**Kick-off: servo motor with holding brake, 140 mm frame**

We supply machine builders, who fit our motors to machine tool axes. They need a servo motor that drives one axis directly, holds it with the power off and still knows its position afterwards. Plan for 3,000 a year, at a middle price: cost counts, but a stopped machine costs the customer more.

**Performance**
- 12 N m at standstill, 43 N m peak, 5,000 rpm.
- Customer's drive: 540 to 700 V bus, 12 A rms continuous, 56 A rms for 0.4 s.
- Hold 12 N m without power, also when hot. Release on 24 V, at most 1 A.
- Keep the multiturn position for ten years without mains power.
- Carry 1,000 N across the middle of the shaft end for 20,000 h at a mean 3,000 rpm.

**Fits the machine**
- 140 mm square flange, pilot 110 j6 by 3.5 mm, four M10 bolts on a 165 mm circle.
- Shaft end 24 k6 by 50 mm, key 8 x 7 x 40, M8 centre thread.
- A coupling without play, for the machine's 20-tooth splined shaft: 24 mm across the coupling's tooth tips, 27.5 mm at their roots.
- Power and feedback leads with plugs that can't be swapped. Leads must be replaceable on site.
- An outside earth terminal.

**Room, leads excluded**
- 350 mm behind the mounting face, 85 mm in front.
- From the axis, 130 mm on the connection side and 80 mm on the others.
- At most 18 kg with coupling and plugs.

**Surroundings**
- Air up to 40 °C, no fan or coolant.
- IP65 for the motor; the plugs sit inside the machine's covers.
- Some customers flush the connection space with dry air from a 4 mm tube, and test it for leaks.

We machine, grind, stamp, laser-cut, bend, weld, mould, wind and paint in house. Regular suppliers cast, forge, extrude, sinter, plate, harden and make circuit boards.

# The design

## What the axis asks of the motor

The peak of 43 N m sizes the torque path. The 12 N m at standstill sizes the winding and, with power off, the brake.

The side load acts 25 mm in front of the mounting face. With bearing centres 22.8 and 239 mm behind that face, the front bearing carries 1,000 × 264/216.2 = 1,220 N and the rear one 220 N.

Still air at 40 °C means that the rear end runs hot. I estimate about 88 °C on the cover at 4,000 rpm, and more before the drive trips on the winding's thermistor. That governs the feedback, the cell and the grease. It also burns a hand, and without a fan the heat stays: the end lid carries a hot-surface sign, and the mounting instructions call for a guard against touch that lets air through.

## Choices that set the layout

| Question | Taken | Rejected, and why |
|---|---|---|
| Source of torque | Permanent magnet motor, direct | An induction motor without a fan gives roughly half the torque per volume. Its stack would grow from 100 to 200 mm and the motor to about 415 mm, over the 350 allowed. A 4 N m motor with a 3:1 gear would have to run at 15,000 rpm |
| Position | Resolver with magnetic turn counter | An optical multiturn encoder has little margin at the rear end's temperature |
| Brake | Permanent magnet type, armature on a flat spring | A spring-applied brake with a splined disc has play at the spline |
| Closing the motor | Four long bolts through cover, shield and housing into the flange | Separate screws at each end need eight screws and eight threads |
| Coupling | Slit taper collar, with the key as backup | A keyed hub with a set screw works loose under reversing torque |

The housing is round between four flats. This leaves the flange's corners open for the M10 bolts; the tie bolts run in ribs beside the flats.

## Getting 12 N m from 12 A

The stator has 24 slots and the rotor eight poles. The bore is 88 mm and the stack 100 mm, so 12 N m asks for a shear stress of 12/(2π × 0.044² × 0.1) = 9.9 kPa.

Four coils of 16 turns in series make 64 turns a phase, for an estimated 70 V at 1,000 rpm.

- **Speed:** 350 V rms at 5,000 rpm is 495 V peak, below the lowest bus voltage of 540 V. The 45 V left must cover the drops in winding and drive, still to be worked out.
- **Standstill:** √3 × 70 × 12/104.7 = 13.9 N m cold. Warm magnets lose about 11%, which leaves 12.4 N m.
- **Peak:** 43 N m at 56 A needs 0.77 N m/A against 1.03 warm, so a quarter is left for saturation.
- **Heat:** four 0.8 mm wires give 2.0 mm², so 12 A is 6 A/mm². Stopped in the worst position, one phase carries 17 A, or 8.5 A/mm²; how hot it gets must be calculated.

The magnets stand in four steps, each turned a quarter of a slot pitch, against cogging. Over its glass band the rotor measures 86.6 mm, which leaves a gap of 0.7 mm.

The housing is shrunk over the stack with 0.25 mm of interference. At 200 °C its bore grows by 0.54 mm and the stack drops in. At 120 °C about 0.1 mm of grip remains. Even at half the ideal hoop stress that is 2.3 MPa on 40,200 mm², or about 590 N m at a friction of 0.1. No pin is needed.

## Holding a hot axis

The brake pulls with 1,700 N at a mean radius of 31.6 mm. With dry friction of 0.35 it holds 18.8 N m cold, and an estimated 15 N m at 120 °C. It doesn't hold the 43 N m peak. Its 80 mm body passes the motor's leads by 1.5 mm; a 90 mm body would block them.

A shim sets the gap to 0.3 mm at most. Bearing end play can add 0.18 mm, and the brake pulls in over 0.5 mm. That leaves 0.02 mm for wear; if emergency stops rub off more, the shim must set a smaller gap.

## Bearings and the path of the torque

The rear 6204 is fixed, because the brake's gap and the resolver depend on its place. The front 6206 slides against a wave spring. Both have C3 clearance and grease for 160 °C.

With a rating of 19.5 kN the front bearing lasts (19,500/1,220)³ million turns, or about 22,700 h at 3,000 rpm.

| Place | Capacity | Against 43 N m |
|---|---|---|
| Collar on shaft: four M5 at 5 N m pull 20 kN; 20,000/(tan 4° + 0.12) × 0.12 × 12 mm | 150 N m | 3.5 times |
| Flange on housing: four M6 at 4 N m press with 13.3 kN; × 0.15 × 66 mm | 130 N m | 3 times |

The tie bolts stay at 4 N m because the cast threads don't bear the full torque of the bolts' class.

## Knowing the position without power

The resolver gives the angle within a turn. A magnet on the shaft's end passes two latches on the board, which count quarter turns on a lithium cell. At 8 µA its 900 mAh last 112,500 h, or 12.8 years before self-discharge. The cell is a type for 130 °C; an ordinary one would not stand the heat.

## Pieces and processes at 3,000 a year

| Piece | Material | Process and what it asks |
|---|---|---|
| Flange, rear cover | Aluminium A356 | Gravity die casting, as both have sections too thick for pressure casting; 1.2 mm stock on machined faces |
| Shield, end lid, terminal box and its lid | Aluminium A380 | Die casting; draft, even walls, thick posts cored |
| Housing | Aluminium 6063-T6 | Extrusion with one outline throughout, sawn and bored |
| Tie bolts, four | Bolt steel 23MnB4 | Headed from wire, thread rolled, hardened |
| Stator and rotor sheets, 200 each | M400-50A | Progressive die; 600,000 of each a year carry the tools |
| Slot liners and wedges | PET-based laminate | Die cut and formed; cut from U section |
| Shaft | Steel C45 | Turned, milled, hardened at the seal, ground |
| Balancing plates, magnet carrier | Brass C360 | Turned; non-magnetic |
| Hub, collar | 42CrMo4, C45 | Turned and broached |
| Label plate | Aluminium 5052-H32 | Laser cut |
| Feedback board | FR4 | Etched and populated |

Magnets, bearings, brake, resolver, seals, glands, terminal strips and plugs are bought.

## Leads, air and earth

The power and feedback cables enter the terminal box through separate glands and end on plug-in strips, the earth core on a post. Either can be changed without taking off the end lid. The power plug carries 70 A against the 56 A peak, and the two plugs are coded differently.

The box lid and the box's side each have an M5 port with a push-in fitting for 4 mm tube and a blanking plug. Flushing air enters through the lid and leaves through the side. An open outlet would end IP65, so the mounting instructions call for a tube from it to a dry place. For a leak test the outlet stays plugged. The inner earth post stands in the rear cover itself; the outside terminal is on the flange.

## Building and opening it

The rotor, front bearing, brake, rear bearing and resolver rotor go onto the shaft in turn. The shield follows and is screwed to the brake from behind, while a feeler still reaches the gap. Then the wound housing slides over the rotor, and flange, cover and tie bolts close the motor.

The collar takes about 500 N to push on, so it is fitted while the shaft's rear end can stand on an anvil through the open cover. The resolver is set after the bolts are tight. For a new cell only the end lid comes off; two notches let a screwdriver lift it.

## Check against the brief

The changes called for before release are not yet in the model: it still has the hub without the longer, clamped nose, the nitrile rings and the ordinary board sockets.

| Target | Verdict |
|---|---|
| 12 N m, 43 N m, 5,000 rpm | Calculated; to be tested. Only 3% is in hand at standstill when warm, on an estimated 70 V; the field must be computed before release |
| Hold 12 N m hot; 24 V, 1 A | 15 N m estimated, to be tested; 0.71 A, met |
| Position for ten years | 12.8 years before self-discharge; to be tested. Ten years take 701 mAh; if the hot cell loses more than the other 199 mAh, it must be larger |
| 20,000 h at 3,000 rpm, 1,000 N | Bearing fatigue not shown yet: 22,700 h from the side load alone. 20,000 h leave about 50 N for the rotor's weight and the magnets' pull; if they add more, the front bearing must be stronger. Grease life to be tested |
| Flange, shaft end, spline | Met: 140 mm, 110 j6 x 3.5, four 11 mm holes on 165; 24 k6 x 50, key 8 x 7 x 40, M8; 20 teeth, 24 / 27.5 mm |
| Coupling without play | Clamped on the shaft. Missed at the splined shaft, as a spline that slides on has play: before release the hub needs a longer nose, slit and clamped there too, as its four screws fill the wall behind. Its grip and length, and the alignment and access that a rigid joint asks of the machine, must be worked out and the play tested |
| Coded, replaceable leads; outside earth | Met: codings A and B; glands and spring clamps; M5 post on the flange |
| 350 / 85 mm along the axis | 318 mm, met; 75 mm, to which the clamp at the splined shaft may add 10 mm at most, still to be worked out |
| 130 / 80 mm from the axis | Met: 116 / 71 mm |
| 18 kg | Planned 15.2 kg; the parts may add up to about 16.4 kg. To be weighed |
| 40 °C without a fan, IP65 | To be tested, with FKM rings and hotter-rated board sockets |
| Flushing air and leak test | Both ports have push-in fittings with blanking plugs. While flushing, IP65 hangs on the outlet's tube to a dry place; to be tested |
| Middle price | Not costed; parts and work must be priced |

Weak spots I accept: above a mean 3,400 rpm at the latest, at full side load, the front bearing falls short of 20,000 h. A side load that comes through the coupling's spline acts about 62 mm out, so there 880 N wears the bearing as much as 1,000 N on the shaft end; with the longer nose it takes less. Not accepted, but open: the nitrile rings and board sockets reach their lasting temperature at a mean of 3,000 to 4,000 rpm in 40 °C air. The rings must change to FKM and the sockets to a hotter-rated type, and their life at the brief's 3,000 is to be tested.

design.py (build123d, millimetres) builds the pieces and their assembly, and ends with product, the parts list, where each made piece names the folder of its shop programs. Its other words: bodies: what moves as one, the first standing still; joins: how the copies of a body hold; joints: a tree, each at 0 in the pose drawn; after: joints that move first; stops: copies that meet at the end of a range; cables: drawn only; order: each copy with the way it comes from, and how far; show: about six seconds of the product at work; stands: false if it is held, hung or bolted down; mounted: what a wall, door or bench holds; part_of: the larger machine; yearly: how many are made in a year; spec: the ratings, loads, sizes and flows of such a product; drives: what moves each axis. Part 1 of 3:

FILE: design.py
"""Synchronous servo motor: 140 mm flange, 12 N m, keyed shaft, holding brake, multiturn resolver, terminal box, clamping hub and two plug leads."""

import functools
import math

from build123d import *


# The motor's own frame: z runs along the shaft from the mounting face to the rear, the terminal box is at -x, the label at -y.
# A name that ends in _AT is a station on that z. The motor lies on its side, label up.

STOCK, DRAFT = 0.8, 2  # of a die casting: on every machined face, and on its walls
GRAVITY_STOCK = 1.2  # flange and cover are too thick for a pressure die, and are poured into a gravity die
PITCH = {3: 0.5, 4: 0.7, 5: 0.8, 6: 1, 8: 1.25}
TAP_DRILL = {3: 2.5, 4: 3.3, 5: 4.2, 6: 5, 8: 6.8}
CLEARANCE = {3: 3.4, 4: 4.5, 5: 5.5, 6: 6.6}
DRILL_POINT = 140
LEAD_IN = 0.5
EDGE_BREAK = 0.5  # on cut edges that a hand meets
PRESS = 0.04  # interference of a press fit
SPIGOT_PLAY = 0.06

# Front flange: pilot 110 j6, four holes for M10 on PCD 165
FLANGE = 140
FLANGE_T = 14
FLANGE_CORNER = 10
FLANGE_DRAFT = 1.3
MOUNT_PCD, MOUNT_HOLE = 165, 11
PILOT_D, PILOT_H, PILOT_BORE = 110, 3.5, 101
RECESS_FLOOR = 7
FLANGE_WEB = 5
FLANGE_RIBS, FLANGE_RIB_W, FLANGE_RIB_AT = 8, 3, 4
SEAL_BOSS_D, SEAL_BOSS_AT = 61, 2.5
SEAL_STEP_D, SEAL_STEP_AT = 65, 5
DIMPLE_PCD, DIMPLE_D, DIMPLE_DEPTH = 71, 3, 3
FRONT_BOSS_D = 70
SEAL_LIP_D = 46
SPIGOT_L, SPIGOT_WALL = 6, 4
EARTH_Y, EARTH_AT = 46, 7
EARTH_SEAT_D, EARTH_SEAT_DEPTH = 10, 1.5
EARTH_TAP = 9.5

# O-rings
CORD = 1.5
GROOVE_W, GROOVE_DEPTH = 2, 1.15
GROOVE_FROM = 1.5  # from the shoulder of a spigot

# Housing
HOUSING_L = 200
HOUSING_D = 139
FLAT_W, FLAT_SLOPE = 49, 25
TIE_R, TIE_ANGLE = 71.5, 33  # the ribs, from the middle of a flat
TIE_RIB_D, TIE_FILLET = 11, 1.5
TIE_HEAD_D, TIE_HEAD_H, TIE_KEY = 10, 3.5, 4
TIE_L, TIE_THREAD_L, TIE_TAP = 215, 18, 10.2
FRONT_BORE = 126
DOWEL, DOWEL_SUNK, DOWEL_HOLE = (4, 12), 7, 4.1  # one in each end of a free rib: they clock flange, shield and cover to the winding
PLATE_W, PLATE_L, PLATE_T, PLATE_CORNER, PLATE_AT = 41.5, 79, 0.6, 1.5, 58.5  # the plate is thick enough to be tumbled
LABEL_W, LABEL_L, LABEL_T, LABEL_CORNER = 31, 76, 0.2, 3
SIGN_R = 31.5  # corners of the hot-surface triangle before they are rounded, which leaves it 50 wide

# Stator
SHEET = 0.5
STACK_AT, STACK = 62, 100
STATOR_D, STATOR_BORE = 128, 88
SHRINK_FIT = 0.25  # the stack is so much larger than the bore; the housing goes on at 200 C, and keeps 0.1 of grip at 120 C
SLOTS, POLES = 24, 8
TOOTH_W, SLOT_FLOOR_R, SLOT_NECK_R, SLOT_MOUTH = 5.4, 57.3, 45.4, 2.6
WELD_GROOVES, WELD_GROOVE_D = 6, 3
LINER_T, LINER_CUFF = 0.25, 3
STAGGER = 0.1  # of the sheets in the stack: left round each liner, and filled by the resin
WEDGE_T, WEDGE_CENTRE, WEDGE_END = 0.5, 48.4, 50  # a U-shaped cap, whose legs lap the liner from inside; radii from the axis
END_TURN = 22  # beyond each end of the stack
LOW_TIER = (3.5, 10.5)  # where the outer coils are bent out over the yoke
HIGH_TIER = (11.5, 20)  # where the inner coils pass over them
BAND_R = (58, 62)
THERMISTOR_W, THERMISTOR_L, THERMISTOR_T = 4, 12, 2.4

# Rotor
CORE_D, CORE_SEAT = 80, 34
WINDOW_R, SPOKE_W = (21, 33), 4.5
TAB_W, TAB_H = 6, 2.6
MAGNET_T, MAGNET_ARC, MAGNET_STEPS = 3, 38, 4  # each step is turned on by a quarter of a slot's pitch, against cogging
TAPE_T = 0.3
BALANCE_T, BALANCE_FIT = 5, 0.08  # shrunk on

# Shaft: end 24 k6 x 50 with key DIN 6885 A 8 x 7 x 40 and centre thread M8
SHAFT_END_D, SHAFT_END_L = 24, 50
KEY = (8, 7, 40, 4)  # width, height, length, depth in the shaft
KEY_AT = -25
CENTRE_TAP = 19
COLLAR_D = 38
NECK_D, NECK_AT = 28, 169
BRAKE_KEY = (6, 6, 20, 3.5)
BRAKE_KEY_AT = 210
RESOLVER_KEY = (3, 3, 14, 1.8)
RESOLVER_KEY_AT = 258
NUT_THREAD, NUT_PITCH, NUT_T, NUT_AF = 12, 1, 6, 18
RELIEF_D, RELIEF_W = 10.4, 2
STUB_D, STUB_AT, STUB_L = 8, 279, 4.5
ROTOR_TURN = 70

# Bearings, seal and rings
FRONT_BEARING = (30, 62, 16)  # 6206, slides in the flange
REAR_BEARING = (20, 47, 14)  # 6204, fixed
BEARING_FIT = 0.01  # k5 on the shaft
SEAL = (30, 52, 7)  # DIN 3760 AS
SEAL_AT, SEAL_FIT = 3, 0.3  # its rubber jacket is so much larger than the bore
SPRING_AT, SPRING_H, SPRING_T, SPRING_D = 12, 2.8, 0.7, (52.3, 61.6)
REAR_BEARING_AT = 232
SHAFT_CLIP = (28.6, 1.5, 1.6)  # DIN 471 30: groove, ring, groove's width

# Brake
BRAKE_HUB_AT, BRAKE_AT, BRAKE_L, BRAKE_D = 194, 204, 23, 80
BRAKE_SLEEVE_D, BRAKE_DISC_D, ARMATURE_T, BRAKE_GAP = 32, 74, 5, 0.3
BRAKE_POLES_D = (44, 56, 72)  # the inner pole from, to; the outer pole from
BRAKE_PCD, BRAKE_TAP = 72, 7
BRAKE_PULL = 1700  # N on the shut armature
BRAKE_NIP = 0.2  # left between it and the cup's floor, so that its spigot clamps the rear bearing as a cap does
SHIM = (20.1, 28, 0.5)  # chosen by depth gauge, before the bearing goes on, to set the gap

# Resolver, counter and board
RESOLVER_D, RESOLVER_BORE, RESOLVER_GAP_D, RESOLVER_HEAD_D, RESOLVER_HUB_D = 52.4, 15, 34, 46, 26
POST_END_AT, RESOLVER_L, RESOLVER_HEAD = 268, 14, 4
RESOLVER_PROUD = 0.3  # of the posts, so that the cleats bear on it
CLEAT_D, CLEAT_T, CLEAT_HEEL = 12, 2.5, 2.4
CARRIER_D, CARRIER_L, GLUE_PLAY = 16, 8, 0.06
COUNTER_MAGNET = (12, 3)
STANDOFF_L = 20
BOARD_D, BOARD_T, BOARD_HOLE = 80, 1.6, 3.2
CELL_D, CELL_L = 14.5, 25  # IEC 14250
CLIP_T, CLIP_W, CLIP_REACH = 1.2, 10, 13
SOCKET_PITCH, SOCKET_L, SOCKET_H, SOCKET_R = 2, 7.6, 4.8, 37  # JST PH, side entry; SOCKET_R is its mouth
SOCKETS = {"Feedback": (12, 180), "Resolver": (6, 270), "Cell": (2, 90)}  # poles, where on the board

# Rear shield
RIM_T = 2.5
CUP_D, CUP_WALL = 106, 4.5
REAR_BOSS_D, SHOULDER_D, SHOULDER_T, RESOLVER_RELIEF_D = 59, 41, 3, 48
POST_R, POST_D = 31, 8  # six screw posts round the bearing boss
POST_TAP = 9
LEAD_WINDOW_R, LEAD_WINDOW_W, LEAD_WINDOW_ARC, EDGING_T = 43, 8, 44, 1

# Rear cover and end lid
COVER_L, COVER_FLANGE_T = 94.5, 4
COVER_D = (115, 111)  # at the flange, at the rear end
COVER_END_BORE = 103
COVER_FILLET = 3
LUG_R, LUG_ANGLE, LUG_D, LUG_FILLET = 58, 40, 9.5, 3
LID_T = 4
LID_WALL = 3
PRY_W, PRY_H, PRY_R = 10, 1.5, 52.5  # a notch for a screwdriver at each side of the lid
COVER_TAP = 9.5
PEDESTAL_X, PEDESTAL_W, PEDESTAL_END_AT = 78, 77, 302
PEDESTAL_OPENING, PEDESTAL_BOSS_R = (23.5, 95, 66), 5  # on the box's x: from, to, width
FOOT_Y, FOOT_AT = 29, (226, 290)  # the box's four screws

# Terminal box: its x runs to the rear from its front face, its y down, its z away from the motor
BOX_AT, BOX_L, BOX_W, BOX_H, BOX_LID_H, BOX_CORNER = 202, 100, 90, 28, 10, 1
BOX_WALL, BOX_FRONT_WALL, BOX_FLOOR, BOX_ROOF = 4.5, 6, 4, 3.5
BOX_DRAFT = 1  # of the two walls that stay as cast
BOX_POST, BOX_POST_W, BOX_POST_CORNER = 5.5, 12, 5  # the lid's screws from the edges, and the post round each
FRONT_POST_L = 15  # so long that it backs the thread of the air outlet
POST_THREAD_L, POST_POCKET_D = 8, 5  # under its thread each post is cored out from below
BOX_WINDOW, WINDOW_CORNER = (66, 84, 62), 6  # from, to, width
BOX_GASKET, BOX_GASKET_CORNER = (17.5, 97, 70), 8  # the middle of its groove: from, to, width
LID_GASKET_FROM = 2  # the middle of its groove from the room
POWER_GLAND = (20, 22, 21, 12, -23)  # thread, across flats, height, cable, y
SIGNAL_GLAND = (16, 20, 18, 10, 12)
GLAND_PITCH, GLAND_THREAD_L, GLAND_Z = 1.5, 6, 14.5
PORT_X = 12
AIR_Y = -14
STRIP_X, STRIP_L, STRIP_FOOT_L, STRIP_FOOT_T = 40, 18, 7, 2  # plug-in terminal strips
STRIP_SCREW_IN, STRIP_PLUG_IN, STRIP_PLUG_OUT = 7, 6, 7
POWER_STRIP = (3, 1, 10.16, 6, -22.8)  # poles in a row, rows, pitch, contact, y
SIGNAL_STRIP = (4, 1, 5.08, 3, 4.7)
FEEDBACK_STRIP = (6, 2, 3.5, 2, 27.5)
EARTH_SCREW, EARTH_LUG_TURN = (25, -4), 225
INNER_POST_L, INNER_POST_STUD, INNER_POST_HOLE = 9, 6.5, 10  # the earth post stands in the cover and rises through the box's floor

# Clamping hub
COLLAR_AT, COLLAR_T, HUB_GAP = -8, 9, 1.5
HUB_D, HUB_L = 53, 51.5
CONE_D, CONE_ANGLE, CONE_L = 31, 4, 21
HUB_RELIEF_D, HUB_RELIEF_L = 32, 32.5
SLIT_W = 1
NOSE_D, NOSE_L = 33, 5
SPLINE_TEETH, SPLINE_D, SPLINE_MOUTH_D = 20, (24, 27.5), 29
HUB_PCD, HUB_SCREW_L = 43, 60  # at 5 N m the four screws give the taper a grip of 150 N m
TOMMY_D, TOMMY_AT = 7.5, -45
HUB_BAND, HUB_LINE_W, HUB_LINE_DEPTH = 14, 0.5, 0.25  # two fine grooves, one each side of the cross hole
HUB_LABEL_W, HUB_LABEL_FROM, HUB_LABEL_ARC = 10, 212, 60

# Plugs and markers
HOOD_L, HOOD_W, HOOD_T, HOOD_WALL = 55, 40, 20, 2
HOOD_CUT = (14, 10)  # the corner that is cut off: along, across
HOOD_ENTRY = 10  # the cable from the long side
CLAMP_L = 12
HOOD_DIP = 32
POWER_PLUG = (-112, -116.5, 3)  # x and y on the floor plan, heading from -y
SIGNAL_PLUG = (-55, -104, 23)
MARKER_L, MARKER_W, MARKER_T, MARKER_TIES = 32, 11, 5, 22
MARKER_BAR = (4, 1.2)
MARKER_EAR = (17, 2.5, 1.2)
TIE_W, TIE_T = 2.5, 1

# Worked out
AXIS_Z = FLANGE / 2
SHIELD_AT = FLANGE_T + HOUSING_L
COVER_AT = SHIELD_AT + RIM_T
LID_AT = COVER_AT + COVER_L
FRONT_BEARING_AT = SPRING_AT + SPRING_H
FRONT_BOSS_END = FRONT_BEARING_AT + FRONT_BEARING[2] + 1.2
CUP_FLOOR_AT = BRAKE_AT + BRAKE_L + BRAKE_NIP
REAR_BEARING_END = REAR_BEARING_AT + REAR_BEARING[2]
RESOLVER_AT = POST_END_AT + RESOLVER_PROUD - RESOLVER_L
NUT_AT = RESOLVER_AT + RESOLVER_L + RESOLVER_HEAD
BOARD_AT = POST_END_AT + STANDOFF_L
HUB_AT = COLLAR_AT - COLLAR_T - HUB_GAP
DOWEL_PROUD = DOWEL[1] - DOWEL_SUNK
SHEETS = round(STACK / SHEET)
SLOT_ANGLE = 360 / SLOTS
SLOT_ROUND_R = (SLOT_FLOOR_R + TOOTH_W / 2) / (1 + math.sin(math.radians(SLOT_ANGLE / 2)))  # centre of the slot's round floor
MAGNET_L = STACK / MAGNET_STEPS
ROTOR_D = CORE_D + 2 * MAGNET_T


def polar(r, degrees):
    return r * math.cos(math.radians(degrees)), r * math.sin(math.radians(degrees))


def lean(depth, degrees):
    return depth * math.tan(math.radians(degrees))


TIE_X, TIE_Y = polar(TIE_R, 90 - TIE_ANGLE)
TIES = [(sx * TIE_X, sy * TIE_Y) for sx in (-1, 1) for sy in (-1, 1)]
DOWEL_XY = (TIE_Y, TIE_X)
MOUNT_HOLES = [polar(MOUNT_PCD / 2, 45 + 90 * k) for k in range(4)]
DIMPLES = [polar(DIMPLE_PCD / 2, 90 + 120 * k) for k in range(3)]
LUGS = [polar(LUG_R, middle + side * LUG_ANGLE) for middle in (0, 180) for side in (-1, 1)]
STANDOFF_POSTS = [polar(POST_R, 120 * k) for k in range(3)]
CLEAT_ANGLES = [60 + 120 * k for k in range(3)]
CLAMP_POSTS = [polar(POST_R, angle) for angle in CLEAT_ANGLES]
BRAKE_SCREWS = [polar(BRAKE_PCD / 2, 45 + 90 * k) for k in range(4)]
HUB_SCREWS = [polar(HUB_PCD / 2, 45 + 90 * k) for k in range(4)]
BOX_FEET = [(at - BOX_AT, side * FOOT_Y) for at in FOOT_AT for side in (-1, 1)]
BOX_POSTS = [(x, side * (BOX_W / 2 - BOX_POST)) for x in (BOX_POST, BOX_L - BOX_POST) for side in (-1, 1)]
STRIPS = {"Power": POWER_STRIP, "Signal": SIGNAL_STRIP, "Feedback": FEEDBACK_STRIP}
UP, DOWN = (Align.CENTER, Align.CENTER, Align.MIN), (Align.CENTER, Align.CENTER, Align.MAX)


def strip_screws(strip):
    """The two screws in the foot of a terminal strip, in the box."""
    poles, _, pitch, _, y = strip
    return [(STRIP_X - STRIP_FOOT_L / 2, y + side * (poles * pitch / 2 - STRIP_SCREW_IN)) for side in (-1, 1)]


STRIP_SCREWS = [place for strip in STRIPS.values() for place in strip_screws(strip)]

# ---------------------------------------------------------------- sketches and cutters that several pieces share


def half_section(*corners):
    """A section to revolve about z: corners (r, z), or (r, z, radius) where one is rounded."""
    with BuildSketch(Plane.XZ) as sketch:
        Polygon(*[c[:2] for c in corners], align=None)
        for r, z, radius in (c for c in corners if len(c) > 2):
            fillet(sketch.vertices().sort_by_distance((r, z, 0))[0], radius)
    return sketch.sketch


def ring_section(bore, outside, z0, z1, edge=0.0):
    """The section of a ring, with its four edges chamfered."""
    a, b, e = bore / 2, outside / 2, edge
    if not edge:
        return half_section((a, z0), (b, z0), (b, z1), (a, z1))
    return half_section((a + e, z0), (b - e, z0), (b, z0 + e), (b, z1 - e), (b - e, z1), (a + e, z1), (a, z1 - e), (a, z0 + e))


def drill_depth(thread, depth):
    return depth + 1.6 * PITCH[thread]


def tapped_hole(thread, depth):
    """A blind tapped hole from z = 0 down, with the tap drill's run-on and point."""
    core, floor = TAP_DRILL[thread] / 2, drill_depth(thread, depth)
    with BuildPart() as hole:
        revolve(half_section((0, 0), (thread / 2, 0), (thread / 2, -depth), (core, -depth), (core, -floor), (0, -floor - lean(core, 90 - DRILL_POINT / 2))), Axis.Z)
    return hole.part


def housing_outline(z):
    """A round with four flats and eight ribs, four of which carry the tie bolts."""
    foot = 8
    with BuildSketch(Plane.XY.offset(z)) as outline:
        Circle(HOUSING_D / 2)
        with PolarLocations(FLANGE / 2 - foot / 2, 4, rotate=True):
            Trapezoid(FLAT_W + 2 * lean(foot, FLAT_SLOPE), foot, 90 - FLAT_SLOPE, rotation=-90)
        with Locations(*TIES, *[(y, x) for x, y in TIES]):
            Circle(TIE_RIB_D / 2)
        fillet([v for v in outline.vertices() if abs(math.hypot(v.X, v.Y) - HOUSING_D / 2) < 0.01 and min(abs(v.X), abs(v.Y)) > 1], TIE_FILLET)
        fillet([v for v in outline.vertices() if abs(min(abs(v.X), abs(v.Y)) - FLAT_W / 2) < 0.01], 1)
    return outline.sketch


def spigot(d, shoulder, way, length=SPIGOT_L):
    """Corners of a turned spigot with its O-ring groove and lead-in, from the shoulder to its end."""
    r = (d - SPIGOT_PLAY) / 2
    steps = [(r, 0), (r, GROOVE_FROM), (d / 2 - GROOVE_DEPTH, GROOVE_FROM), (d / 2 - GROOVE_DEPTH, GROOVE_FROM + GROOVE_W), (r, GROOVE_FROM + GROOVE_W), (r, length - LEAD_IN), (r - LEAD_IN, length)]
    return [(x, shoulder + way * z) for x, z in steps]


# ---------------------------------------------------------------- front flange


@functools.cache
def front_flange_blank():
    stock = GRAVITY_STOCK
    pilot, spigot_r, recess = PILOT_D / 2 + stock, FRONT_BORE / 2 + stock, PILOT_BORE / 2
    nose, back, end = -PILOT_H - stock, FLANGE_T + stock, FLANGE_T + SPIGOT_L + stock
    hollow, web, boss_end = FRONT_BORE / 2 - SPIGOT_WALL, RECESS_FLOOR + FLANGE_WEB, FRONT_BOSS_END + stock
    bearing, seal, lip, lip_at = FRONT_BEARING[1] / 2 - stock, SEAL[1] / 2 - stock, SEAL_LIP_D / 2 - stock, SEAL_AT + SEAL[2] - stock
    with BuildPart() as blank:
        with BuildSketch(Plane.XY.offset(back)):
            RectangleRounded(FLANGE, FLANGE, FLANGE_CORNER)
        extrude(amount=-back - stock, taper=FLANGE_DRAFT)
        Cylinder(hollow + 2, 4 * FLANGE_T, mode=Mode.SUBTRACT)
        revolve(half_section(
            (spigot_r + lean(SPIGOT_L, DRAFT), -stock), (pilot + lean(PILOT_H, DRAFT), -stock), (pilot, nose), (recess, nose),  # pilot
            (recess - lean(RECESS_FLOOR - nose, DRAFT + 1), RECESS_FLOOR, 1.5), (SEAL_STEP_D / 2 + 0.2, RECESS_FLOOR, 0.8), (SEAL_STEP_D / 2, SEAL_STEP_AT),  # recess
            (SEAL_BOSS_D / 2 + 0.2, SEAL_STEP_AT, 0.8), (SEAL_BOSS_D / 2, SEAL_BOSS_AT - stock), (seal, SEAL_BOSS_AT - stock),  # seal boss
            (seal - lean(SEAL[2], DRAFT + 1), lip_at, 1), (lip - 0.3, lip_at), (lip, SPRING_AT + stock),
            (bearing - lean(boss_end - SPRING_AT, DRAFT), SPRING_AT + stock, 1), (bearing, boss_end), (FRONT_BOSS_D / 2, boss_end),  # bearing boss
            (FRONT_BOSS_D / 2 + lean(boss_end - web, DRAFT), web, 2), (hollow - lean(end - web, DRAFT + 1), web, 2), (hollow, end), (spigot_r, end), (spigot_r + lean(SPIGOT_L, DRAFT), back)), Axis.Z)
        with BuildSketch(Plane.XY.offset(RECESS_FLOOR + 1)):
            with PolarLocations((SEAL_BOSS_D + PILOT_BORE) / 4, FLANGE_RIBS):
                Rectangle((PILOT_BORE - SEAL_BOSS_D) / 2 + 3, FLANGE_RIB_W)
        extrude(amount=FLANGE_RIB_AT - RECESS_FLOOR - 1, taper=6)
    return blank.part


def make_front_flange():
    far, seat, seal, lip = FLANGE, FRONT_BEARING[1] / 2, SEAL[1] / 2, SEAL_LIP_D / 2
    with BuildPart() as flange:
        add(front_flange_blank())
        revolve(half_section((far, 0), (PILOT_D / 2, 0), (PILOT_D / 2, LEAD_IN - PILOT_H), (PILOT_D / 2 - LEAD_IN, -PILOT_H),
                             (PILOT_BORE / 2 + EDGE_BREAK, -PILOT_H), (PILOT_BORE / 2 - EDGE_BREAK, 2 * EDGE_BREAK - PILOT_H), (0, 2 * EDGE_BREAK - PILOT_H), (0, -10), (far, -10)), Axis.Z, mode=Mode.SUBTRACT)
        revolve(half_section((far, FLANGE_T), *spigot(FRONT_BORE, FLANGE_T, 1), (PILOT_BORE / 2, FLANGE_T + SPIGOT_L), (PILOT_BORE / 2, 40), (far, 40)), Axis.Z, mode=Mode.SUBTRACT)
        revolve(half_section(
            (0, 0), (SEAL_STEP_D / 2, 0), (SEAL_STEP_D / 2, SEAL_BOSS_AT), (seal + LEAD_IN, SEAL_BOSS_AT), (seal, SEAL_BOSS_AT + LEAD_IN), (seal, SEAL_AT + SEAL[2]), (lip, SEAL_AT + SEAL[2]),
            (lip, SPRING_AT), (seat, SPRING_AT), (seat, FRONT_BOSS_END - LEAD_IN), (seat + LEAD_IN, FRONT_BOSS_END), (FRONT_BOSS_D, FRONT_BOSS_END), (FRONT_BOSS_D, 40), (0, 40)), Axis.Z, mode=Mode.SUBTRACT)
        with Locations(*MOUNT_HOLES):
            Hole(MOUNT_HOLE / 2)
        for z in (0, FLANGE_T):  # the outline and the mounting holes are broken on both faces
            rims = flange.edges().filter_by_position(Axis.Z, z - 0.01, z + 0.01)
            chamfer([edge for edge in rims if edge.distance_to((0, 0, z)) > FRONT_BORE / 2], EDGE_BREAK)
        with Locations(*[(x, y, RECESS_FLOOR) for x, y in DIMPLES]):
            Hole(DIMPLE_D / 2, DIMPLE_DEPTH)
        with Locations(*[(x, y, FLANGE_T) for x, y in TIES]):
            add(tapped_hole(6, TIE_TAP), mode=Mode.SUBTRACT)
        with Locations((*DOWEL_XY, FLANGE_T)):
            Hole(DOWEL_HOLE / 2, DOWEL_PROUD + LEAD_IN)
        with Locations(Plane((EARTH_SEAT_DEPTH - FLANGE / 2, EARTH_Y, EARTH_AT), z_dir=(-1, 0, 0))):  # outside earth terminal
            Cylinder(EARTH_SEAT_D / 2, 2, align=UP, mode=Mode.SUBTRACT)
            add(tapped_hole(5, EARTH_TAP), mode=Mode.SUBTRACT)
    return flange.part


# ---------------------------------------------------------------- housing and label


def dowel_hole():
    """Reamed from z = 0 down, with the drill's point under it."""
    r, depth = DOWEL[0] / 2, DOWEL_SUNK + LEAD_IN
    with BuildPart() as hole:
        revolve(half_section((0, 0), (r, 0), (r, -depth), (0, -depth - lean(r, 31))), Axis.Z)
    return hole.part


def make_dowel():
    with BuildPart() as pin:
        Cylinder(DOWEL[0] / 2, DOWEL[1], align=UP)
        chamfer(pin.edges().filter_by(GeomType.CIRCLE), 0.4)
    return pin.part


def make_housing():
    front, seat, shoulder = FRONT_BORE / 2, STATOR_D / 2, STACK_AT - FLANGE_T
    with BuildPart() as housing:
        extrude(housing_outline(0), amount=HOUSING_L)
        revolve(half_section((0, 0), (front + LEAD_IN, 0), (front, 2 * LEAD_IN), (front, shoulder), (seat, shoulder), (seat, HOUSING_L - 2 * LEAD_IN), (seat + LEAD_IN, HOUSING_L), (0, HOUSING_L)), Axis.Z, mode=Mode.SUBTRACT)
        with Locations(*TIES):
            Hole(CLEARANCE[6] / 2)
        with Locations(Plane((*DOWEL_XY, 0), z_dir=(0, 0, -1)), (*DOWEL_XY, HOUSING_L)):
            add(dowel_hole(), mode=Mode.SUBTRACT)
    return housing.part


def make_label_plate():
    with BuildPart() as plate:
        with BuildSketch():
            RectangleRounded(PLATE_W, PLATE_L, PLATE_CORNER)
        extrude(amount=PLATE_T)
    return plate.part


def make_hot_surface_sign():
    """A triangle that points up on the motor as it lies."""
    with BuildPart() as sign:
        with BuildSketch() as outline:
            Polygon(*[polar(SIGN_R, 120 * k - 90) for k in range(3)], align=None)
            fillet(outline.vertices(), LABEL_CORNER)
        extrude(amount=LABEL_T)
    return sign.part


def make_rating_label():
    with BuildPart() as label:
        with BuildSketch():
            RectangleRounded(LABEL_W, LABEL_L, LABEL_CORNER)
        extrude(amount=LABEL_T)
    return label.part


# ---------------------------------------------------------------- stator


def slot_flank(inset, x):
    """Half the width of a slot on the x axis at x, inset from the teeth."""
    return lean(x, SLOT_ANGLE / 2) - (TOOTH_W / 2 + inset) / math.cos(math.radians(SLOT_ANGLE / 2))


def slot_shape(inset, neck):
    """A slot on the x axis between parallel teeth, with a round floor."""
    radius = SLOT_FLOOR_R - SLOT_ROUND_R - inset
    dx, dy = polar(radius, 90 + SLOT_ANGLE / 2)
    with BuildSketch() as slot:
        with BuildLine():
            Polyline((SLOT_ROUND_R + dx, dy), (neck, slot_flank(inset, neck)), (neck, -slot_flank(inset, neck)), (SLOT_ROUND_R + dx, -dy))
            ThreePointArc((SLOT_ROUND_R + dx, -dy), (SLOT_ROUND_R + radius, 0), (SLOT_ROUND_R + dx, dy))
        make_face()
    return slot.sketch


def make_stator_lamination():
    slot = slot_shape(0, SLOT_NECK_R)
    with BuildPart() as lamination:
        with BuildSketch():
            Circle((STATOR_D + SHRINK_FIT) / 2)
            Circle(STATOR_BORE / 2, mode=Mode.SUBTRACT)
            with PolarLocations(0, SLOTS):
                add(slot, mode=Mode.SUBTRACT)
            with PolarLocations(SLOT_NECK_R - 1, SLOTS):
                Rectangle(3, SLOT_MOUTH, mode=Mode.SUBTRACT)
            with PolarLocations(STATOR_D / 2, WELD_GROOVES, SLOT_ANGLE / 2):  # take the weld seams, behind a tooth
                Circle(WELD_GROOVE_D / 2, mode=Mode.SUBTRACT)
        extrude(amount=SHEET)
    return lamination.part


LINER_NECK = SLOT_NECK_R + STAGGER
WEDGE_R = slot_flank(STAGGER + LINER_T, WEDGE_CENTRE) * math.cos(math.radians(SLOT_ANGLE / 2))


def make_slot_liner():
    outer, inner = slot_shape(STAGGER, LINER_NECK), slot_shape(STAGGER + LINER_T, LINER_NECK - 1)
    with BuildPart() as liner:
        with BuildSketch(Plane.XY.offset(-LINER_CUFF)):
            add(outer)
            add(inner, mode=Mode.SUBTRACT)
        extrude(amount=STACK + 2 * LINER_CUFF)
    return liner.part


def wedge_face(depth):
    """The slot inside the liner, round at both ends, less so much of the wedge's thickness."""
    near, far = WEDGE_R - depth, SLOT_FLOOR_R - SLOT_ROUND_R - STAGGER - LINER_T - depth
    (x0, y0), (x1, y1) = polar(near, 90 + SLOT_ANGLE / 2), polar(far, 90 + SLOT_ANGLE / 2)
    with BuildSketch() as face:
        with BuildLine():
            back = ThreePointArc((WEDGE_CENTRE + x0, y0), (WEDGE_CENTRE - near, 0), (WEDGE_CENTRE + x0, -y0))
            floor = ThreePointArc((SLOT_ROUND_R + x1, y1), (SLOT_ROUND_R + far, 0), (SLOT_ROUND_R + x1, -y1))
            for end in (0, 1):
                Line(back @ end, floor @ end)
        make_face()
    return face.sketch


def make_slot_wedge():
    """Its round back bears on the tooth tips and shuts the slot's mouth."""
    outer, inner = wedge_face(0), wedge_face(WEDGE_T)
    with BuildPart() as wedge:
        with BuildSketch(Plane.XY.offset(-LINER_CUFF)):
            add(outer)
            add(inner, mode=Mode.SUBTRACT)
            split(bisect_by=Plane.YZ.offset(WEDGE_END), keep=Keep.BOTTOM)
        extrude(amount=STACK + 2 * LINER_CUFF)
    return wedge.part


def rounded_section(r0, r1, z0, z1, radius):
    return half_section((r0, z0, radius), (r1, z0, radius), (r1, z1, radius), (r0, z1, radius))


COIL_SPAN = SLOTS // POLES * SLOT_ANGLE
END_TURN_R = WEDGE_END + 0.3  # the end turns are pressed back so far, and let the wedges pass
HIGH_TIER_R = (END_TURN_R + SLOT_FLOOR_R) / 2


def coil_side():
    """What liner and wedge leave of a slot."""
    return slot_shape(STAGGER + LINER_T, WEDGE_END + 0.1) + wedge_face(WEDGE_T)


def make_inner_coil():
    """Its sides lie in the slot at 0 degrees and the one a pole further; its end turns pass straight over the slots between."""
    side = coil_side()
    with BuildPart() as coil:
        with BuildSketch():
            with PolarLocations(0, 2, 0, 2 * COIL_SPAN):
                add(side)
        extrude(amount=STACK / 2 + HIGH_TIER[0] + 3)
        revolve(Rot(0, 0, -5) * rounded_section(END_TURN_R, SLOT_FLOOR_R + 0.2, STACK / 2 + HIGH_TIER[0], STACK / 2 + HIGH_TIER[1], 3), Axis.Z, COIL_SPAN + 10)
        mirror(about=Plane.XY)
    return coil.part


def make_outer_coil():
    """Its end turns are bent out over the yoke, round the sides of the inner coils."""
    side = coil_side()
    with BuildPart() as coil:
        with BuildSketch():
            with PolarLocations(0, 2, 0, 2 * COIL_SPAN):
                add(side)
        extrude(amount=STACK / 2 + LOW_TIER[0] + 3)
        for start in (-4.8, COIL_SPAN - 4.8):
            revolve(Rot(0, 0, start) * rounded_section(END_TURN_R, BAND_R[1] - 1, STACK / 2 + LOW_TIER[0], STACK / 2 + LOW_TIER[1], 2.5), Axis.Z, 9.6)
        revolve(Rot(0, 0, -5.5) * rounded_section(*BAND_R, STACK / 2 + LOW_TIER[0] - 0.5, STACK / 2 + END_TURN, 1.8), Axis.Z, COIL_SPAN + 11)
        mirror(about=Plane.XY)
    return coil.part


def make_end_turn_tape():
    """Insulates the end turns from the housing; z = 0 lies on the stack."""
    with BuildPart() as tape:
        revolve(ring_section(2 * BAND_R[1], 2 * (BAND_R[1] + TAPE_T), 0, END_TURN + LINER_CUFF), Axis.Z)
    return tape.part


def make_thermistor():
    with BuildPart() as bead:
        Box(THERMISTOR_W, THERMISTOR_L, THERMISTOR_T)
        fillet(bead.edges(), 0.8)
    return bead.part


# ---------------------------------------------------------------- shaft and rotor

CORE_SEAT_AT = STACK_AT - BALANCE_T
SHAFT_STEPS = [  # diameter, from, to
    (SHAFT_END_D, -SHAFT_END_L, 0),
    (FRONT_BEARING[0] + BEARING_FIT, 0, FRONT_BEARING_AT + FRONT_BEARING[2]),
    (COLLAR_D, FRONT_BEARING_AT + FRONT_BEARING[2], CORE_SEAT_AT),
    (CORE_SEAT, CORE_SEAT_AT, NECK_AT),
    (NECK_D, NECK_AT, BRAKE_HUB_AT),
    (REAR_BEARING[0] + BEARING_FIT, BRAKE_HUB_AT, REAR_BEARING_END - 0.5),
    (RESOLVER_BORE, REAR_BEARING_END - 0.5, NUT_AT - RELIEF_W - 1),
    (NUT_THREAD, NUT_AT - RELIEF_W - 1, STUB_AT),
    (STUB_D, STUB_AT, STUB_AT + STUB_L),
]
RELIEF_AT = NUT_AT - RELIEF_W - 1
CLIP_GROOVE_AT = FRONT_BEARING_AT - SHAFT_CLIP[2]
CORE_KEYWAY = (TAB_W, (CORE_SEAT - NECK_D) / 2 - 0.2, STACK_AT - TAB_W / 2 - 0.5)  # width, depth, start; it runs out at the rear
KEYWAYS = {"Shaft": (SHAFT_END_D, KEY, KEY_AT), "Brake": (REAR_BEARING[0], BRAKE_KEY, BRAKE_KEY_AT), "Resolver": (RESOLVER_BORE, RESOLVER_KEY, RESOLVER_KEY_AT)}
CENTRE_HOLE_D = 3


def shaft_outline():
    """Corners (r, z) from the output end to the rear, each step with its lead-in."""
    corners = []
    for (d, z0, z1), before, after in zip(SHAFT_STEPS, [(0,), *SHAFT_STEPS], [*SHAFT_STEPS[1:], (0,)]):
        corners += [(d / 2 - LEAD_IN, z0), (d / 2, z0 + LEAD_IN)] if before[0] < d else [(d / 2, z0)]
        corners += [(d / 2, z1 - LEAD_IN), (d / 2 - LEAD_IN, z1)] if after[0] < d else [(d / 2, z1)]
    return corners


def keyway_plane(d, depth, at):
    """The floor of a keyway on the shaft's +x side; its x runs along the shaft."""
    return Plane((d / 2 - depth, 0, at), (0, 0, 1), (1, 0, 0))


def make_shaft():
    end = STUB_AT + STUB_L
    with BuildPart() as shaft:
        revolve(half_section((0, -SHAFT_END_L), *shaft_outline(), (CENTRE_HOLE_D / 2, end), (0, end - lean(CENTRE_HOLE_D / 2, 60))), Axis.Z)
        revolve(ring_section(SHAFT_CLIP[0], COLLAR_D, CLIP_GROOVE_AT, FRONT_BEARING_AT), Axis.Z, mode=Mode.SUBTRACT)
        revolve(ring_section(RELIEF_D, COLLAR_D, RELIEF_AT, RELIEF_AT + RELIEF_W), Axis.Z, mode=Mode.SUBTRACT)
        with Locations(Plane.XY.offset(-SHAFT_END_L).reverse()):
            add(tapped_hole(8, CENTRE_TAP), mode=Mode.SUBTRACT)
        for d, (w, _, length, depth), at in KEYWAYS.values():
            with BuildSketch(keyway_plane(d, depth, at)):
                SlotOverall(length, w)
            extrude(amount=depth, mode=Mode.SUBTRACT)
        w, depth, start = CORE_KEYWAY  # for the tabs of the rotor laminations
        with BuildSketch(keyway_plane(CORE_SEAT, depth, start)):
            SlotOverall(NECK_AT + w - start, w, align=(Align.MIN, Align.CENTER))
        extrude(amount=depth, mode=Mode.SUBTRACT)
    return shaft.part


def parallel_key(key):
    with BuildPart() as part:
        with BuildSketch():
            SlotOverall(key[2], key[0] + PRESS / 2)  # tight in its P9 keyway
        extrude(amount=key[1])
        chamfer(part.faces().sort_by(Axis.Z)[0].edges() + part.faces().sort_by(Axis.Z)[-1].edges(), 0.3)
    return part.part


def make_shaft_key():
    return parallel_key(KEY)


def make_brake_key():
    return parallel_key(BRAKE_KEY)


def make_resolver_key():
    return parallel_key(RESOLVER_KEY)


def make_rotor_lamination():
    with BuildPart() as lamination:
        with BuildSketch(mode=Mode.PRIVATE) as windows:
            Circle(WINDOW_R[1])
            Circle(WINDOW_R[0], mode=Mode.SUBTRACT)
            with PolarLocations(CORE_D / 4, POLES):
                Rectangle(CORE_D / 2, SPOKE_W, mode=Mode.SUBTRACT)
            fillet(windows.vertices(), 2.5)
        with BuildSketch():
            Circle(CORE_D / 2)
            Circle((CORE_SEAT - PRESS) / 2, mode=Mode.SUBTRACT)
            add(windows.sketch, mode=Mode.SUBTRACT)
            with Locations((CORE_SEAT / 2, 0)):  # drives in the shaft's keyway
                RectangleRounded(2 * TAB_H, TAB_W - 0.04, 0.5)
        extrude(amount=SHEET)
    return lamination.part


def make_magnet():
    with BuildPart() as magnet:
        revolve(ring_section(CORE_D, ROTOR_D, 0, MAGNET_L), Axis.Z, MAGNET_ARC)
    return magnet.part


def make_rotor_band():
    with BuildPart() as band:
        revolve(ring_section(ROTOR_D, ROTOR_D + 2 * TAPE_T, -2, STACK + 2), Axis.Z)
    return band.part


def make_balancing_plate():
    with BuildPart() as plate:
        revolve(ring_section(CORE_SEAT - BALANCE_FIT, ROTOR_D, 0, BALANCE_T, LEAD_IN), Axis.Z)
    return plate.part


def make_magnet_carrier():
    bore, pocket, r, e = (STUB_D + GLUE_PLAY) / 2, COUNTER_MAGNET[0] / 2 + 0.05, CARRIER_D / 2, LEAD_IN
    floor = CARRIER_L - COUNTER_MAGNET[1]
    with BuildPart() as carrier:
        revolve(half_section((bore + e, 0), (r - e, 0), (r, e), (r, CARRIER_L - e), (r - e, CARRIER_L), (pocket + e, CARRIER_L), (pocket, CARRIER_L - e), (pocket, floor), (bore, floor), (bore, e)), Axis.Z)
    return carrier.part


def make_counter_magnet():
    with BuildPart() as magnet:
        Cylinder(COUNTER_MAGNET[0] / 2, COUNTER_MAGNET[1], align=UP)
        chamfer(magnet.edges().filter_by(GeomType.CIRCLE), 0.15)
    return magnet.part


# ---------------------------------------------------------------- bearings, seals and rings


def ball_track(size):
    """The ring that the balls run in."""
    d, outside, w = size
    with BuildPart() as track, Locations((0, 0, w / 2)):
        Torus((d + outside) / 4, 0.15 * (outside - d))
    return track.part


def bearing_inner(size, raceway=False):
    d, outside, w = size
    with BuildPart() as ring:
        revolve(ring_section(d, d + 0.32 * (outside - d), 0, w, 0.3), Axis.Z)
        if raceway:
            add(ball_track(size), mode=Mode.SUBTRACT)
    return ring.part


def bearing_outer(size, raceway=False):
    """The outer ring with balls and shields, which stand back from its faces."""
    d, outside, w = size
    lip, land, r = (d + 0.33 * (outside - d)) / 2, (d + 0.68 * (outside - d)) / 2, outside / 2
    with BuildPart() as ring:
        revolve(half_section((lip, 0.4), (land, 0.4), (land, 0), (r - 0.3, 0), (r, 0.3), (r, w - 0.3), (r - 0.3, w), (land, w), (land, w - 0.4), (lip, w - 0.4)), Axis.Z)
        if raceway:
            add(ball_track(size))
    return ring.part


def make_front_bearing_inner():
    return bearing_inner(FRONT_BEARING, raceway=True)


def make_front_bearing_outer():
    return bearing_outer(FRONT_BEARING, raceway=True)


def make_rear_bearing_inner():
    return bearing_inner(REAR_BEARING)


def make_rear_bearing_outer():
    return bearing_outer(REAR_BEARING)


def make_shaft_seal():
    """The air side lies on z = 0; a dust lip, then the sprung lip."""
    r, h, w = SEAL[0] / 2, (SEAL[1] + SEAL_FIT - SEAL[0]) / 2, SEAL[2]
    case = [(0.4, 0), (0.42, 0.08), (0.46, 0.08), (0.48, 0), (0.93, 0), (1, 0.1), (1, 0.9), (0.93, 1), (0.8, 1), (0.76, 0.95), (0.76, 0.3)]
    lips = [(0.3, 0.3), (0.25, 0.42), (0.36, 0.56), (0.4, 0.8), (0.3, 0.95), (0.23, 0.95), (0, 0.72), (0.2, 0.28), (0.2, 0.2), (0, 0.1), (0, 0.04), (0.22, 0)]
    with BuildPart() as seal:
        revolve(half_section(*[(r + a * h, b * w) for a, b in case], *[(r + a * w, b * w) for a, b in lips]), Axis.Z)
    return seal.part


def make_preload_spring():
    """Free it stands 4.4 high; it is drawn 0.3 into the bearing that it presses."""
    wave = (SPRING_H + 0.3 - SPRING_T) / 2
    inner, outer = (Edge.make_spline([(*polar(d / 2, a), wave + wave * math.cos(math.radians(3 * a))) for a in range(0, 360, 10)], periodic=True) for d in SPRING_D)
    with BuildPart() as spring:
        extrude(Face.make_surface_from_curves(inner, outer), amount=SPRING_T, dir=(0, 0, 1))
    return spring.part


def make_shaft_circlip():
    inner, lug, back, gap, hole = SHAFT_CLIP[0] / 2, 5, 3.5, 4.2, 2
    across = gap / 2 + hole
    with BuildPart() as ring:
        with BuildSketch():
            with Locations((0, 0.2 * back)):
                Circle(inner + 0.8 * back)
            with Locations((-across, -0.6 * inner), (across, -0.6 * inner)):
                Rectangle(2 * hole, inner + lug, align=(Align.CENTER, Align.MAX))
            Circle(inner + lug, mode=Mode.INTERSECT)
            Circle(inner, mode=Mode.SUBTRACT)
            Rectangle(gap, inner + 2 * lug, align=(Align.CENTER, Align.MAX), mode=Mode.SUBTRACT)
            with Locations(*[(side * across, -math.sqrt((inner + lug - hole) ** 2 - across**2)) for side in (-1, 1)]):
                Circle(hole / 2, mode=Mode.SUBTRACT)
        extrude(amount=SHAFT_CLIP[1])
    return ring.part


def o_ring_bore(groove_floor_d):
    return round(2 * groove_floor_d) / 2


FLANGE_RING, SHIELD_RING, COVER_RING, LID_RING = (o_ring_bore(d - 2 * GROOVE_DEPTH) for d in (FRONT_BORE, STATOR_D, CUP_D, COVER_END_BORE))


def o_ring(bore):
    with BuildPart() as ring:
        Torus((bore + CORD) / 2, CORD / 2)
    return ring.part


def make_flange_o_ring():
    return o_ring(FLANGE_RING)


def make_shield_o_ring():
    return o_ring(SHIELD_RING)


def make_cover_o_ring():
    return o_ring(COVER_RING)


def make_lid_o_ring():
    return o_ring(LID_RING)


def washer(bore, outside, t):
    with BuildPart() as part:
        revolve(ring_section(bore, outside, 0, t), Axis.Z)
    return part.part


def lock_washer(bore, outside, t):
    with BuildPart() as part:
        add(washer(bore, outside, t))
        with Locations(Location((outside / 2, 0, t / 2), (30, 0, 0))):
            Box(outside - bore + 1, 0.3, 4 * t, mode=Mode.SUBTRACT)
    return part.part


# ---------------------------------------------------------------- brake and resolver


def make_brake_magnet():
    """Pole faces on z = 0, with the potted coil between them; the spigot on its back centres it in the bearing bore and bears on the outer ring."""
    bore, r, pilot = BRAKE_SLEEVE_D / 2 + 2, BRAKE_D / 2, (REAR_BEARING[1] - SPIGOT_PLAY) / 2
    pole, coil_in, coil_out = (d / 2 for d in BRAKE_POLES_D)
    end = REAR_BEARING_AT - BRAKE_AT
    with BuildPart() as magnet:
        revolve(half_section((bore, 1), (pole, 1), (pole, 0), (coil_in, 0), (coil_in, 1), (coil_out, 1), (coil_out, 0), (r, 0), (r, BRAKE_L - LEAD_IN), (r - LEAD_IN, BRAKE_L),
                             (pilot, BRAKE_L), (pilot, end - LEAD_IN), (pilot - LEAD_IN, end), (SHOULDER_D / 2, end), (SHOULDER_D / 2, BRAKE_L), (bore, BRAKE_L)), Axis.Z)
        with Locations(*[(x, y, BRAKE_L) for x, y in BRAKE_SCREWS]):
            add(tapped_hole(4, BRAKE_TAP), mode=Mode.SUBTRACT)
    return magnet.part


def make_brake_armature():
    with BuildPart() as armature:
        revolve(ring_section(BRAKE_SLEEVE_D + 0.1, BRAKE_D, 0, ARMATURE_T, 0.3), Axis.Z)
    return armature.part


def make_brake_hub():
    """Its disc carries the armature on a riveted flat spring, which passes the torque and lifts it off; the spring is left out"""
    bore, sleeve, disc = REAR_BEARING[0] / 2 + 0.02, BRAKE_SLEEVE_D / 2, BRAKE_AT - ARMATURE_T - BRAKE_GAP - BRAKE_HUB_AT
    length = REAR_BEARING_AT - SHIM[2] - BRAKE_HUB_AT
    with BuildPart() as hub:
        revolve(half_section((bore + LEAD_IN, 0), (BRAKE_DISC_D / 2, 0), (BRAKE_DISC_D / 2, disc), (sleeve, disc), (sleeve, length - 8), (SHIM[1] / 2, length - 6), (SHIM[1] / 2, length), (bore, length), (bore, LEAD_IN)), Axis.Z)
        with BuildSketch():
            Rectangle(bore + BRAKE_KEY[1] - BRAKE_KEY[3] + 0.3, BRAKE_KEY[0] + 0.02, align=(Align.MIN, Align.CENTER))
        extrude(amount=length, mode=Mode.SUBTRACT)
    return hub.part


def make_resolver_stator():
    bore, r, head = RESOLVER_GAP_D / 2, (RESOLVER_D - SPIGOT_PLAY) / 2, RESOLVER_HEAD_D / 2
    with BuildPart() as stator:
        revolve(half_section((bore, -RESOLVER_HEAD), (head, -RESOLVER_HEAD, 2), (head, 0), (r - LEAD_IN, 0), (r, LEAD_IN), (r, RESOLVER_L), (head, RESOLVER_L), (head, RESOLVER_L + RESOLVER_HEAD, 2), (bore, RESOLVER_L + RESOLVER_HEAD)), Axis.Z)
    return stator.part

def make_resolver_rotor():
    bore, hub, r = RESOLVER_BORE / 2 + 0.01, RESOLVER_HUB_D / 2, RESOLVER_GAP_D / 2 - 0.4
    length, core = NUT_AT - REAR_BEARING_END, RESOLVER_AT - RESOLVER_HEAD - REAR_BEARING_END
    with BuildPart() as rotor:
        revolve(half_section((bore + LEAD_IN, 0), (hub, 0), (hub, core), (r, core, 1), (r, length - 1, 1), (hub, length - 1), (hub, length), (bore, length), (bore, LEAD_IN)), Axis.Z)
        with BuildSketch():
            Rectangle(bore + RESOLVER_KEY[1] - RESOLVER_KEY[3] + 0.2, RESOLVER_KEY[0] + 0.02, align=(Align.MIN, Align.CENTER))
        extrude(amount=length, mode=Mode.SUBTRACT)
    return rotor.part


def make_resolver_cleat():
    """Its heel at +x stands on the post, its toe at -x presses the resolver's stator."""
    with BuildPart() as cleat:
        Cylinder(CLEAT_D / 2, RESOLVER_PROUD + CLEAT_T, align=UP)
        with Locations((CLEAT_HEEL, 0)):
            Box(CLEAT_D, CLEAT_D, RESOLVER_PROUD, align=(Align.MAX, Align.CENTER, Align.MIN), mode=Mode.SUBTRACT)
        Hole(4.3 / 2)
    return cleat.part


def make_feedback_board():
    with BuildPart() as board:
        Cylinder(BOARD_D / 2, BOARD_T, align=UP)
        with Locations(*STANDOFF_POSTS):
            Hole(BOARD_HOLE / 2)
    return board.part


def socket(poles):
    """Its mouth lies on x = 0 and looks along +x; the slot in its roof keys the plug."""
    width = SOCKET_PITCH * (poles + 1)
    with BuildPart() as body:
        Box(SOCKET_L, width, SOCKET_H, align=(Align.MAX, Align.CENTER, Align.MIN))
        with Locations((0, 0, SOCKET_H / 2)):
            Box(10, width - 1.2, SOCKET_H - 1.2, mode=Mode.SUBTRACT)
        with Locations((0, 0, SOCKET_H)):
            Box(8, SOCKET_PITCH, 2, mode=Mode.SUBTRACT)
    return body.part


def socket_plug(poles):
    with BuildPart() as body:
        with Locations((-1.5, 0, SOCKET_H / 2)):
            Box(7, SOCKET_PITCH * (poles + 1) - 1.2 + PRESS, SOCKET_H - 1.2)
            Box(4, SOCKET_PITCH - 0.2, SOCKET_H / 2, align=UP)
    return body.part


def make_cell():
    with BuildPart() as cell:
        Cylinder(CELL_D / 2, CELL_L, rotation=(90, 0, 0))
        fillet(cell.edges().filter_by(GeomType.CIRCLE), 0.6)
    return cell.part


def make_cell_clip():
    """A P-clip, drawn closed: the cell lies along y over x = 0, the screw is at +x."""
    r = CELL_D / 2
    with BuildPart() as clip:
        with BuildSketch(Plane.XZ):
            with Locations((0, r + CLIP_T)):
                Circle(r + CLIP_T)
            Rectangle(CLIP_REACH + 4.5, 2 * CLIP_T, align=(Align.MIN, Align.MIN))
            with Locations((0, r + CLIP_T)):
                Circle(r - 0.15, mode=Mode.SUBTRACT)
        extrude(amount=CLIP_W / 2, both=True)
        with Locations((CLIP_REACH, 0)):
            Hole(CLEARANCE[3] / 2)
    return clip.part


# ---------------------------------------------------------------- rear shield; its z = 0 lies on the housing

CUP_FLOOR = CUP_FLOOR_AT - SHIELD_AT
CUP_END = CUP_FLOOR - BRAKE_NIP + FLANGE_WEB
POST_END = POST_END_AT - SHIELD_AT
SHOULDER = REAR_BEARING_END - SHIELD_AT
SHOULDER_END = SHOULDER + SHOULDER_T
RESOLVER_SEAT = RESOLVER_AT - SHIELD_AT
CUP_PILOT_L = 7
BOSS_DRAFT = 1


def lead_window(more=0.0):
    with BuildSketch() as window:
        SlotArc(CenterArc((0, 0), LEAD_WINDOW_R, 180 - LEAD_WINDOW_ARC / 2, LEAD_WINDOW_ARC, mode=Mode.PRIVATE), LEAD_WINDOW_W + 2 * more)
    return window.sketch


@functools.cache
def rear_shield_blank():
    spigot_r, hollow, cup, room = STATOR_D / 2 + STOCK, STATOR_D / 2 - SPIGOT_WALL, CUP_D / 2 + STOCK, CUP_D / 2 - CUP_WALL
    nose, back, floor, end, step = -SPIGOT_L - STOCK, RIM_T + STOCK, CUP_FLOOR - STOCK, POST_END + STOCK, RIM_T + CUP_PILOT_L + STOCK
    bearing, lip, relief = REAR_BEARING[1] / 2 - STOCK / 2, SHOULDER_D / 2 - STOCK, RESOLVER_RELIEF_D / 2 - STOCK
    with BuildPart() as blank:
        extrude(housing_outline(-STOCK), amount=back + STOCK, taper=DRAFT)
        Cylinder(hollow + 2, 4 * RIM_T, mode=Mode.SUBTRACT)
        revolve(half_section(
            (spigot_r + lean(SPIGOT_L, DRAFT), -STOCK), (spigot_r, nose), (hollow, nose), (hollow - lean(SPIGOT_L, 2 * DRAFT), -STOCK, 1.5),  # spigot
            (room, -STOCK, 2), (room - lean(CUP_FLOOR, DRAFT + 1), floor, 1.5), (bearing, floor),  # the cup that holds the brake
            (bearing - lean(SHOULDER - CUP_FLOOR, DRAFT), SHOULDER - STOCK, 1), (lip, SHOULDER - STOCK), (lip - 0.3, SHOULDER_END + STOCK),  # bearing seat
            (relief, SHOULDER_END + STOCK, 1), (relief + lean(RESOLVER_SEAT - SHOULDER_END, DRAFT), RESOLVER_SEAT + STOCK),
            (RESOLVER_D / 2 - STOCK, RESOLVER_SEAT + STOCK, 0.8), (RESOLVER_D / 2 - STOCK + lean(POST_END - RESOLVER_SEAT, DRAFT), end),  # resolver seat
            (REAR_BOSS_D / 2, end), (REAR_BOSS_D / 2 + lean(end - CUP_END, BOSS_DRAFT), CUP_END, 1.5), (cup - 2.8, CUP_END, 2), (cup - 2.2, step),
            (cup, step), (cup + lean(CUP_PILOT_L, DRAFT), back), (spigot_r + lean(SPIGOT_L, DRAFT), back)), Axis.Z)
        with BuildSketch(Plane.XY.offset(CUP_END - 1)):
            with Locations(*STANDOFF_POSTS, *CLAMP_POSTS):
                Circle(POST_D / 2 + lean(end - CUP_END + 1, BOSS_DRAFT))
        extrude(amount=end - CUP_END + 1, taper=BOSS_DRAFT)
    return blank.part


def make_window_edging():
    """Keeps the leads off the window's edges; its lip lies on z = 0."""
    with BuildPart() as edging:
        extrude(lead_window(), amount=CUP_FLOOR - CUP_END)
        extrude(lead_window(EDGING_T), amount=EDGING_T)
        extrude(lead_window(-EDGING_T), amount=FLANGE_WEB, both=True, mode=Mode.SUBTRACT)
    return edging.part


def make_rear_shield():
    far, bearing, lip, relief, seat = FLANGE, REAR_BEARING[1] / 2, SHOULDER_D / 2, RESOLVER_RELIEF_D / 2, RESOLVER_D / 2
    with BuildPart() as shield:
        add(rear_shield_blank())
        revolve(half_section((far, 0), *spigot(STATOR_D, 0, -1), (0, -SPIGOT_L), (0, -10), (far, -10)), Axis.Z, mode=Mode.SUBTRACT)
        revolve(half_section((far, RIM_T), *spigot(CUP_D, RIM_T, 1, CUP_PILOT_L), (CUP_D / 2 - 1.3, RIM_T + CUP_PILOT_L), (CUP_D / 2 - 1.3, CUP_END), (far, CUP_END)), Axis.Z, mode=Mode.SUBTRACT)
        revolve(half_section(
            (0, 0), (BRAKE_D / 2 + 1, 0), (BRAKE_D / 2 + 1, CUP_FLOOR), (bearing + LEAD_IN, CUP_FLOOR), (bearing, CUP_FLOOR + LEAD_IN), (bearing, SHOULDER), (lip, SHOULDER), (lip, SHOULDER_END),
            (relief, SHOULDER_END), (relief, RESOLVER_SEAT), (seat, RESOLVER_SEAT), (seat, POST_END - LEAD_IN), (seat + LEAD_IN, POST_END), (far, POST_END), (far, POST_END + 5), (0, POST_END + 5)), Axis.Z, mode=Mode.SUBTRACT)
        with BuildSketch():  # the leads of winding, thermistor and brake pass here
            add(lead_window())
        extrude(amount=CUP_END + 1, mode=Mode.SUBTRACT)
        with Locations(*TIES):
            Hole(CLEARANCE[6] / 2)
        with Locations(DOWEL_XY):
            Hole(DOWEL_HOLE / 2)
        with Locations(*BRAKE_SCREWS):
            Hole(CLEARANCE[4] / 2)
        with Locations(*[(x, y, POST_END) for x, y in CLAMP_POSTS]):
            add(tapped_hole(4, POST_TAP + 0.5), mode=Mode.SUBTRACT)
        with Locations(*[(x, y, POST_END) for x, y in STANDOFF_POSTS]):
            add(tapped_hole(3, POST_TAP - 1), mode=Mode.SUBTRACT)
    return shield.part


# ---------------------------------------------------------------- rear cover; its z = 0 lies on the shield

PEDESTAL_L = PEDESTAL_END_AT - COVER_AT
COVER_SEAT_L, LID_SEAT_L = CUP_END - RIM_T + 2, SPIGOT_L + 1
PEDESTAL_DRAFT = 0.7
COVER_DOWEL_DEPTH = DOWEL_PROUD - RIM_T + LEAD_IN


def pedestal_plane(x):
    """Square to the box's z, x from the motor's axis, with the x and y of the box."""
    return Plane((-x, 0, BOX_AT - COVER_AT), (0, 0, 1), (-1, 0, 0))


def box_rectangle(z, sizes, corner, more=0.0):
    """Between two stations on the box's x, and so wide."""
    with BuildSketch(Plane.XY.offset(z)) as outline, Locations(((sizes[0] + sizes[1]) / 2, 0)):
        RectangleRounded(sizes[1] - sizes[0] + 2 * more, sizes[2] + 2 * more, corner + more)
    return outline.sketch


def pedestal_room(x):
    """The way for the leads, between the bosses of the box's screws and of the earth post."""
    start, end, width = PEDESTAL_OPENING
    with BuildSketch(pedestal_plane(x)) as room:
        with Locations((start, 0)):
            Rectangle(end - start, width, align=(Align.MIN, Align.CENTER))
        for u, v in BOX_FEET:
            corner = (0 if u < BOX_L / 2 else BOX_L, math.copysign(BOX_W / 2, v))
            with Locations(corner):
                RectangleRounded(2 * (abs(u - corner[0]) + PEDESTAL_BOSS_R), 2 * (abs(v - corner[1]) + PEDESTAL_BOSS_R), PEDESTAL_BOSS_R - 2, mode=Mode.SUBTRACT)
        with Locations((0, EARTH_SCREW[1])):
            RectangleRounded(2 * (EARTH_SCREW[0] + PEDESTAL_BOSS_R), 2 * PEDESTAL_BOSS_R, PEDESTAL_BOSS_R - 2, mode=Mode.SUBTRACT)
        fillet([v for v in room.vertices() if min(abs(v.X - start), abs(v.X - end), abs(abs(v.Y) - width / 2)) < 0.01], 2)
    return room.sketch


def pedestal_core():
    with BuildPart() as core:
        extrude(pedestal_room(PEDESTAL_X + 3), amount=-PEDESTAL_X / 2 - 6, taper=DRAFT)
    return core.part


def cover_core():
    front, end = -GRAVITY_STOCK, COVER_L + GRAVITY_STOCK
    with BuildPart() as core:
        revolve(half_section((0, front), (CUP_D / 2 - GRAVITY_STOCK, front), (COVER_END_BORE / 2 - GRAVITY_STOCK, end), (0, end)), Axis.Z)
    return core.part
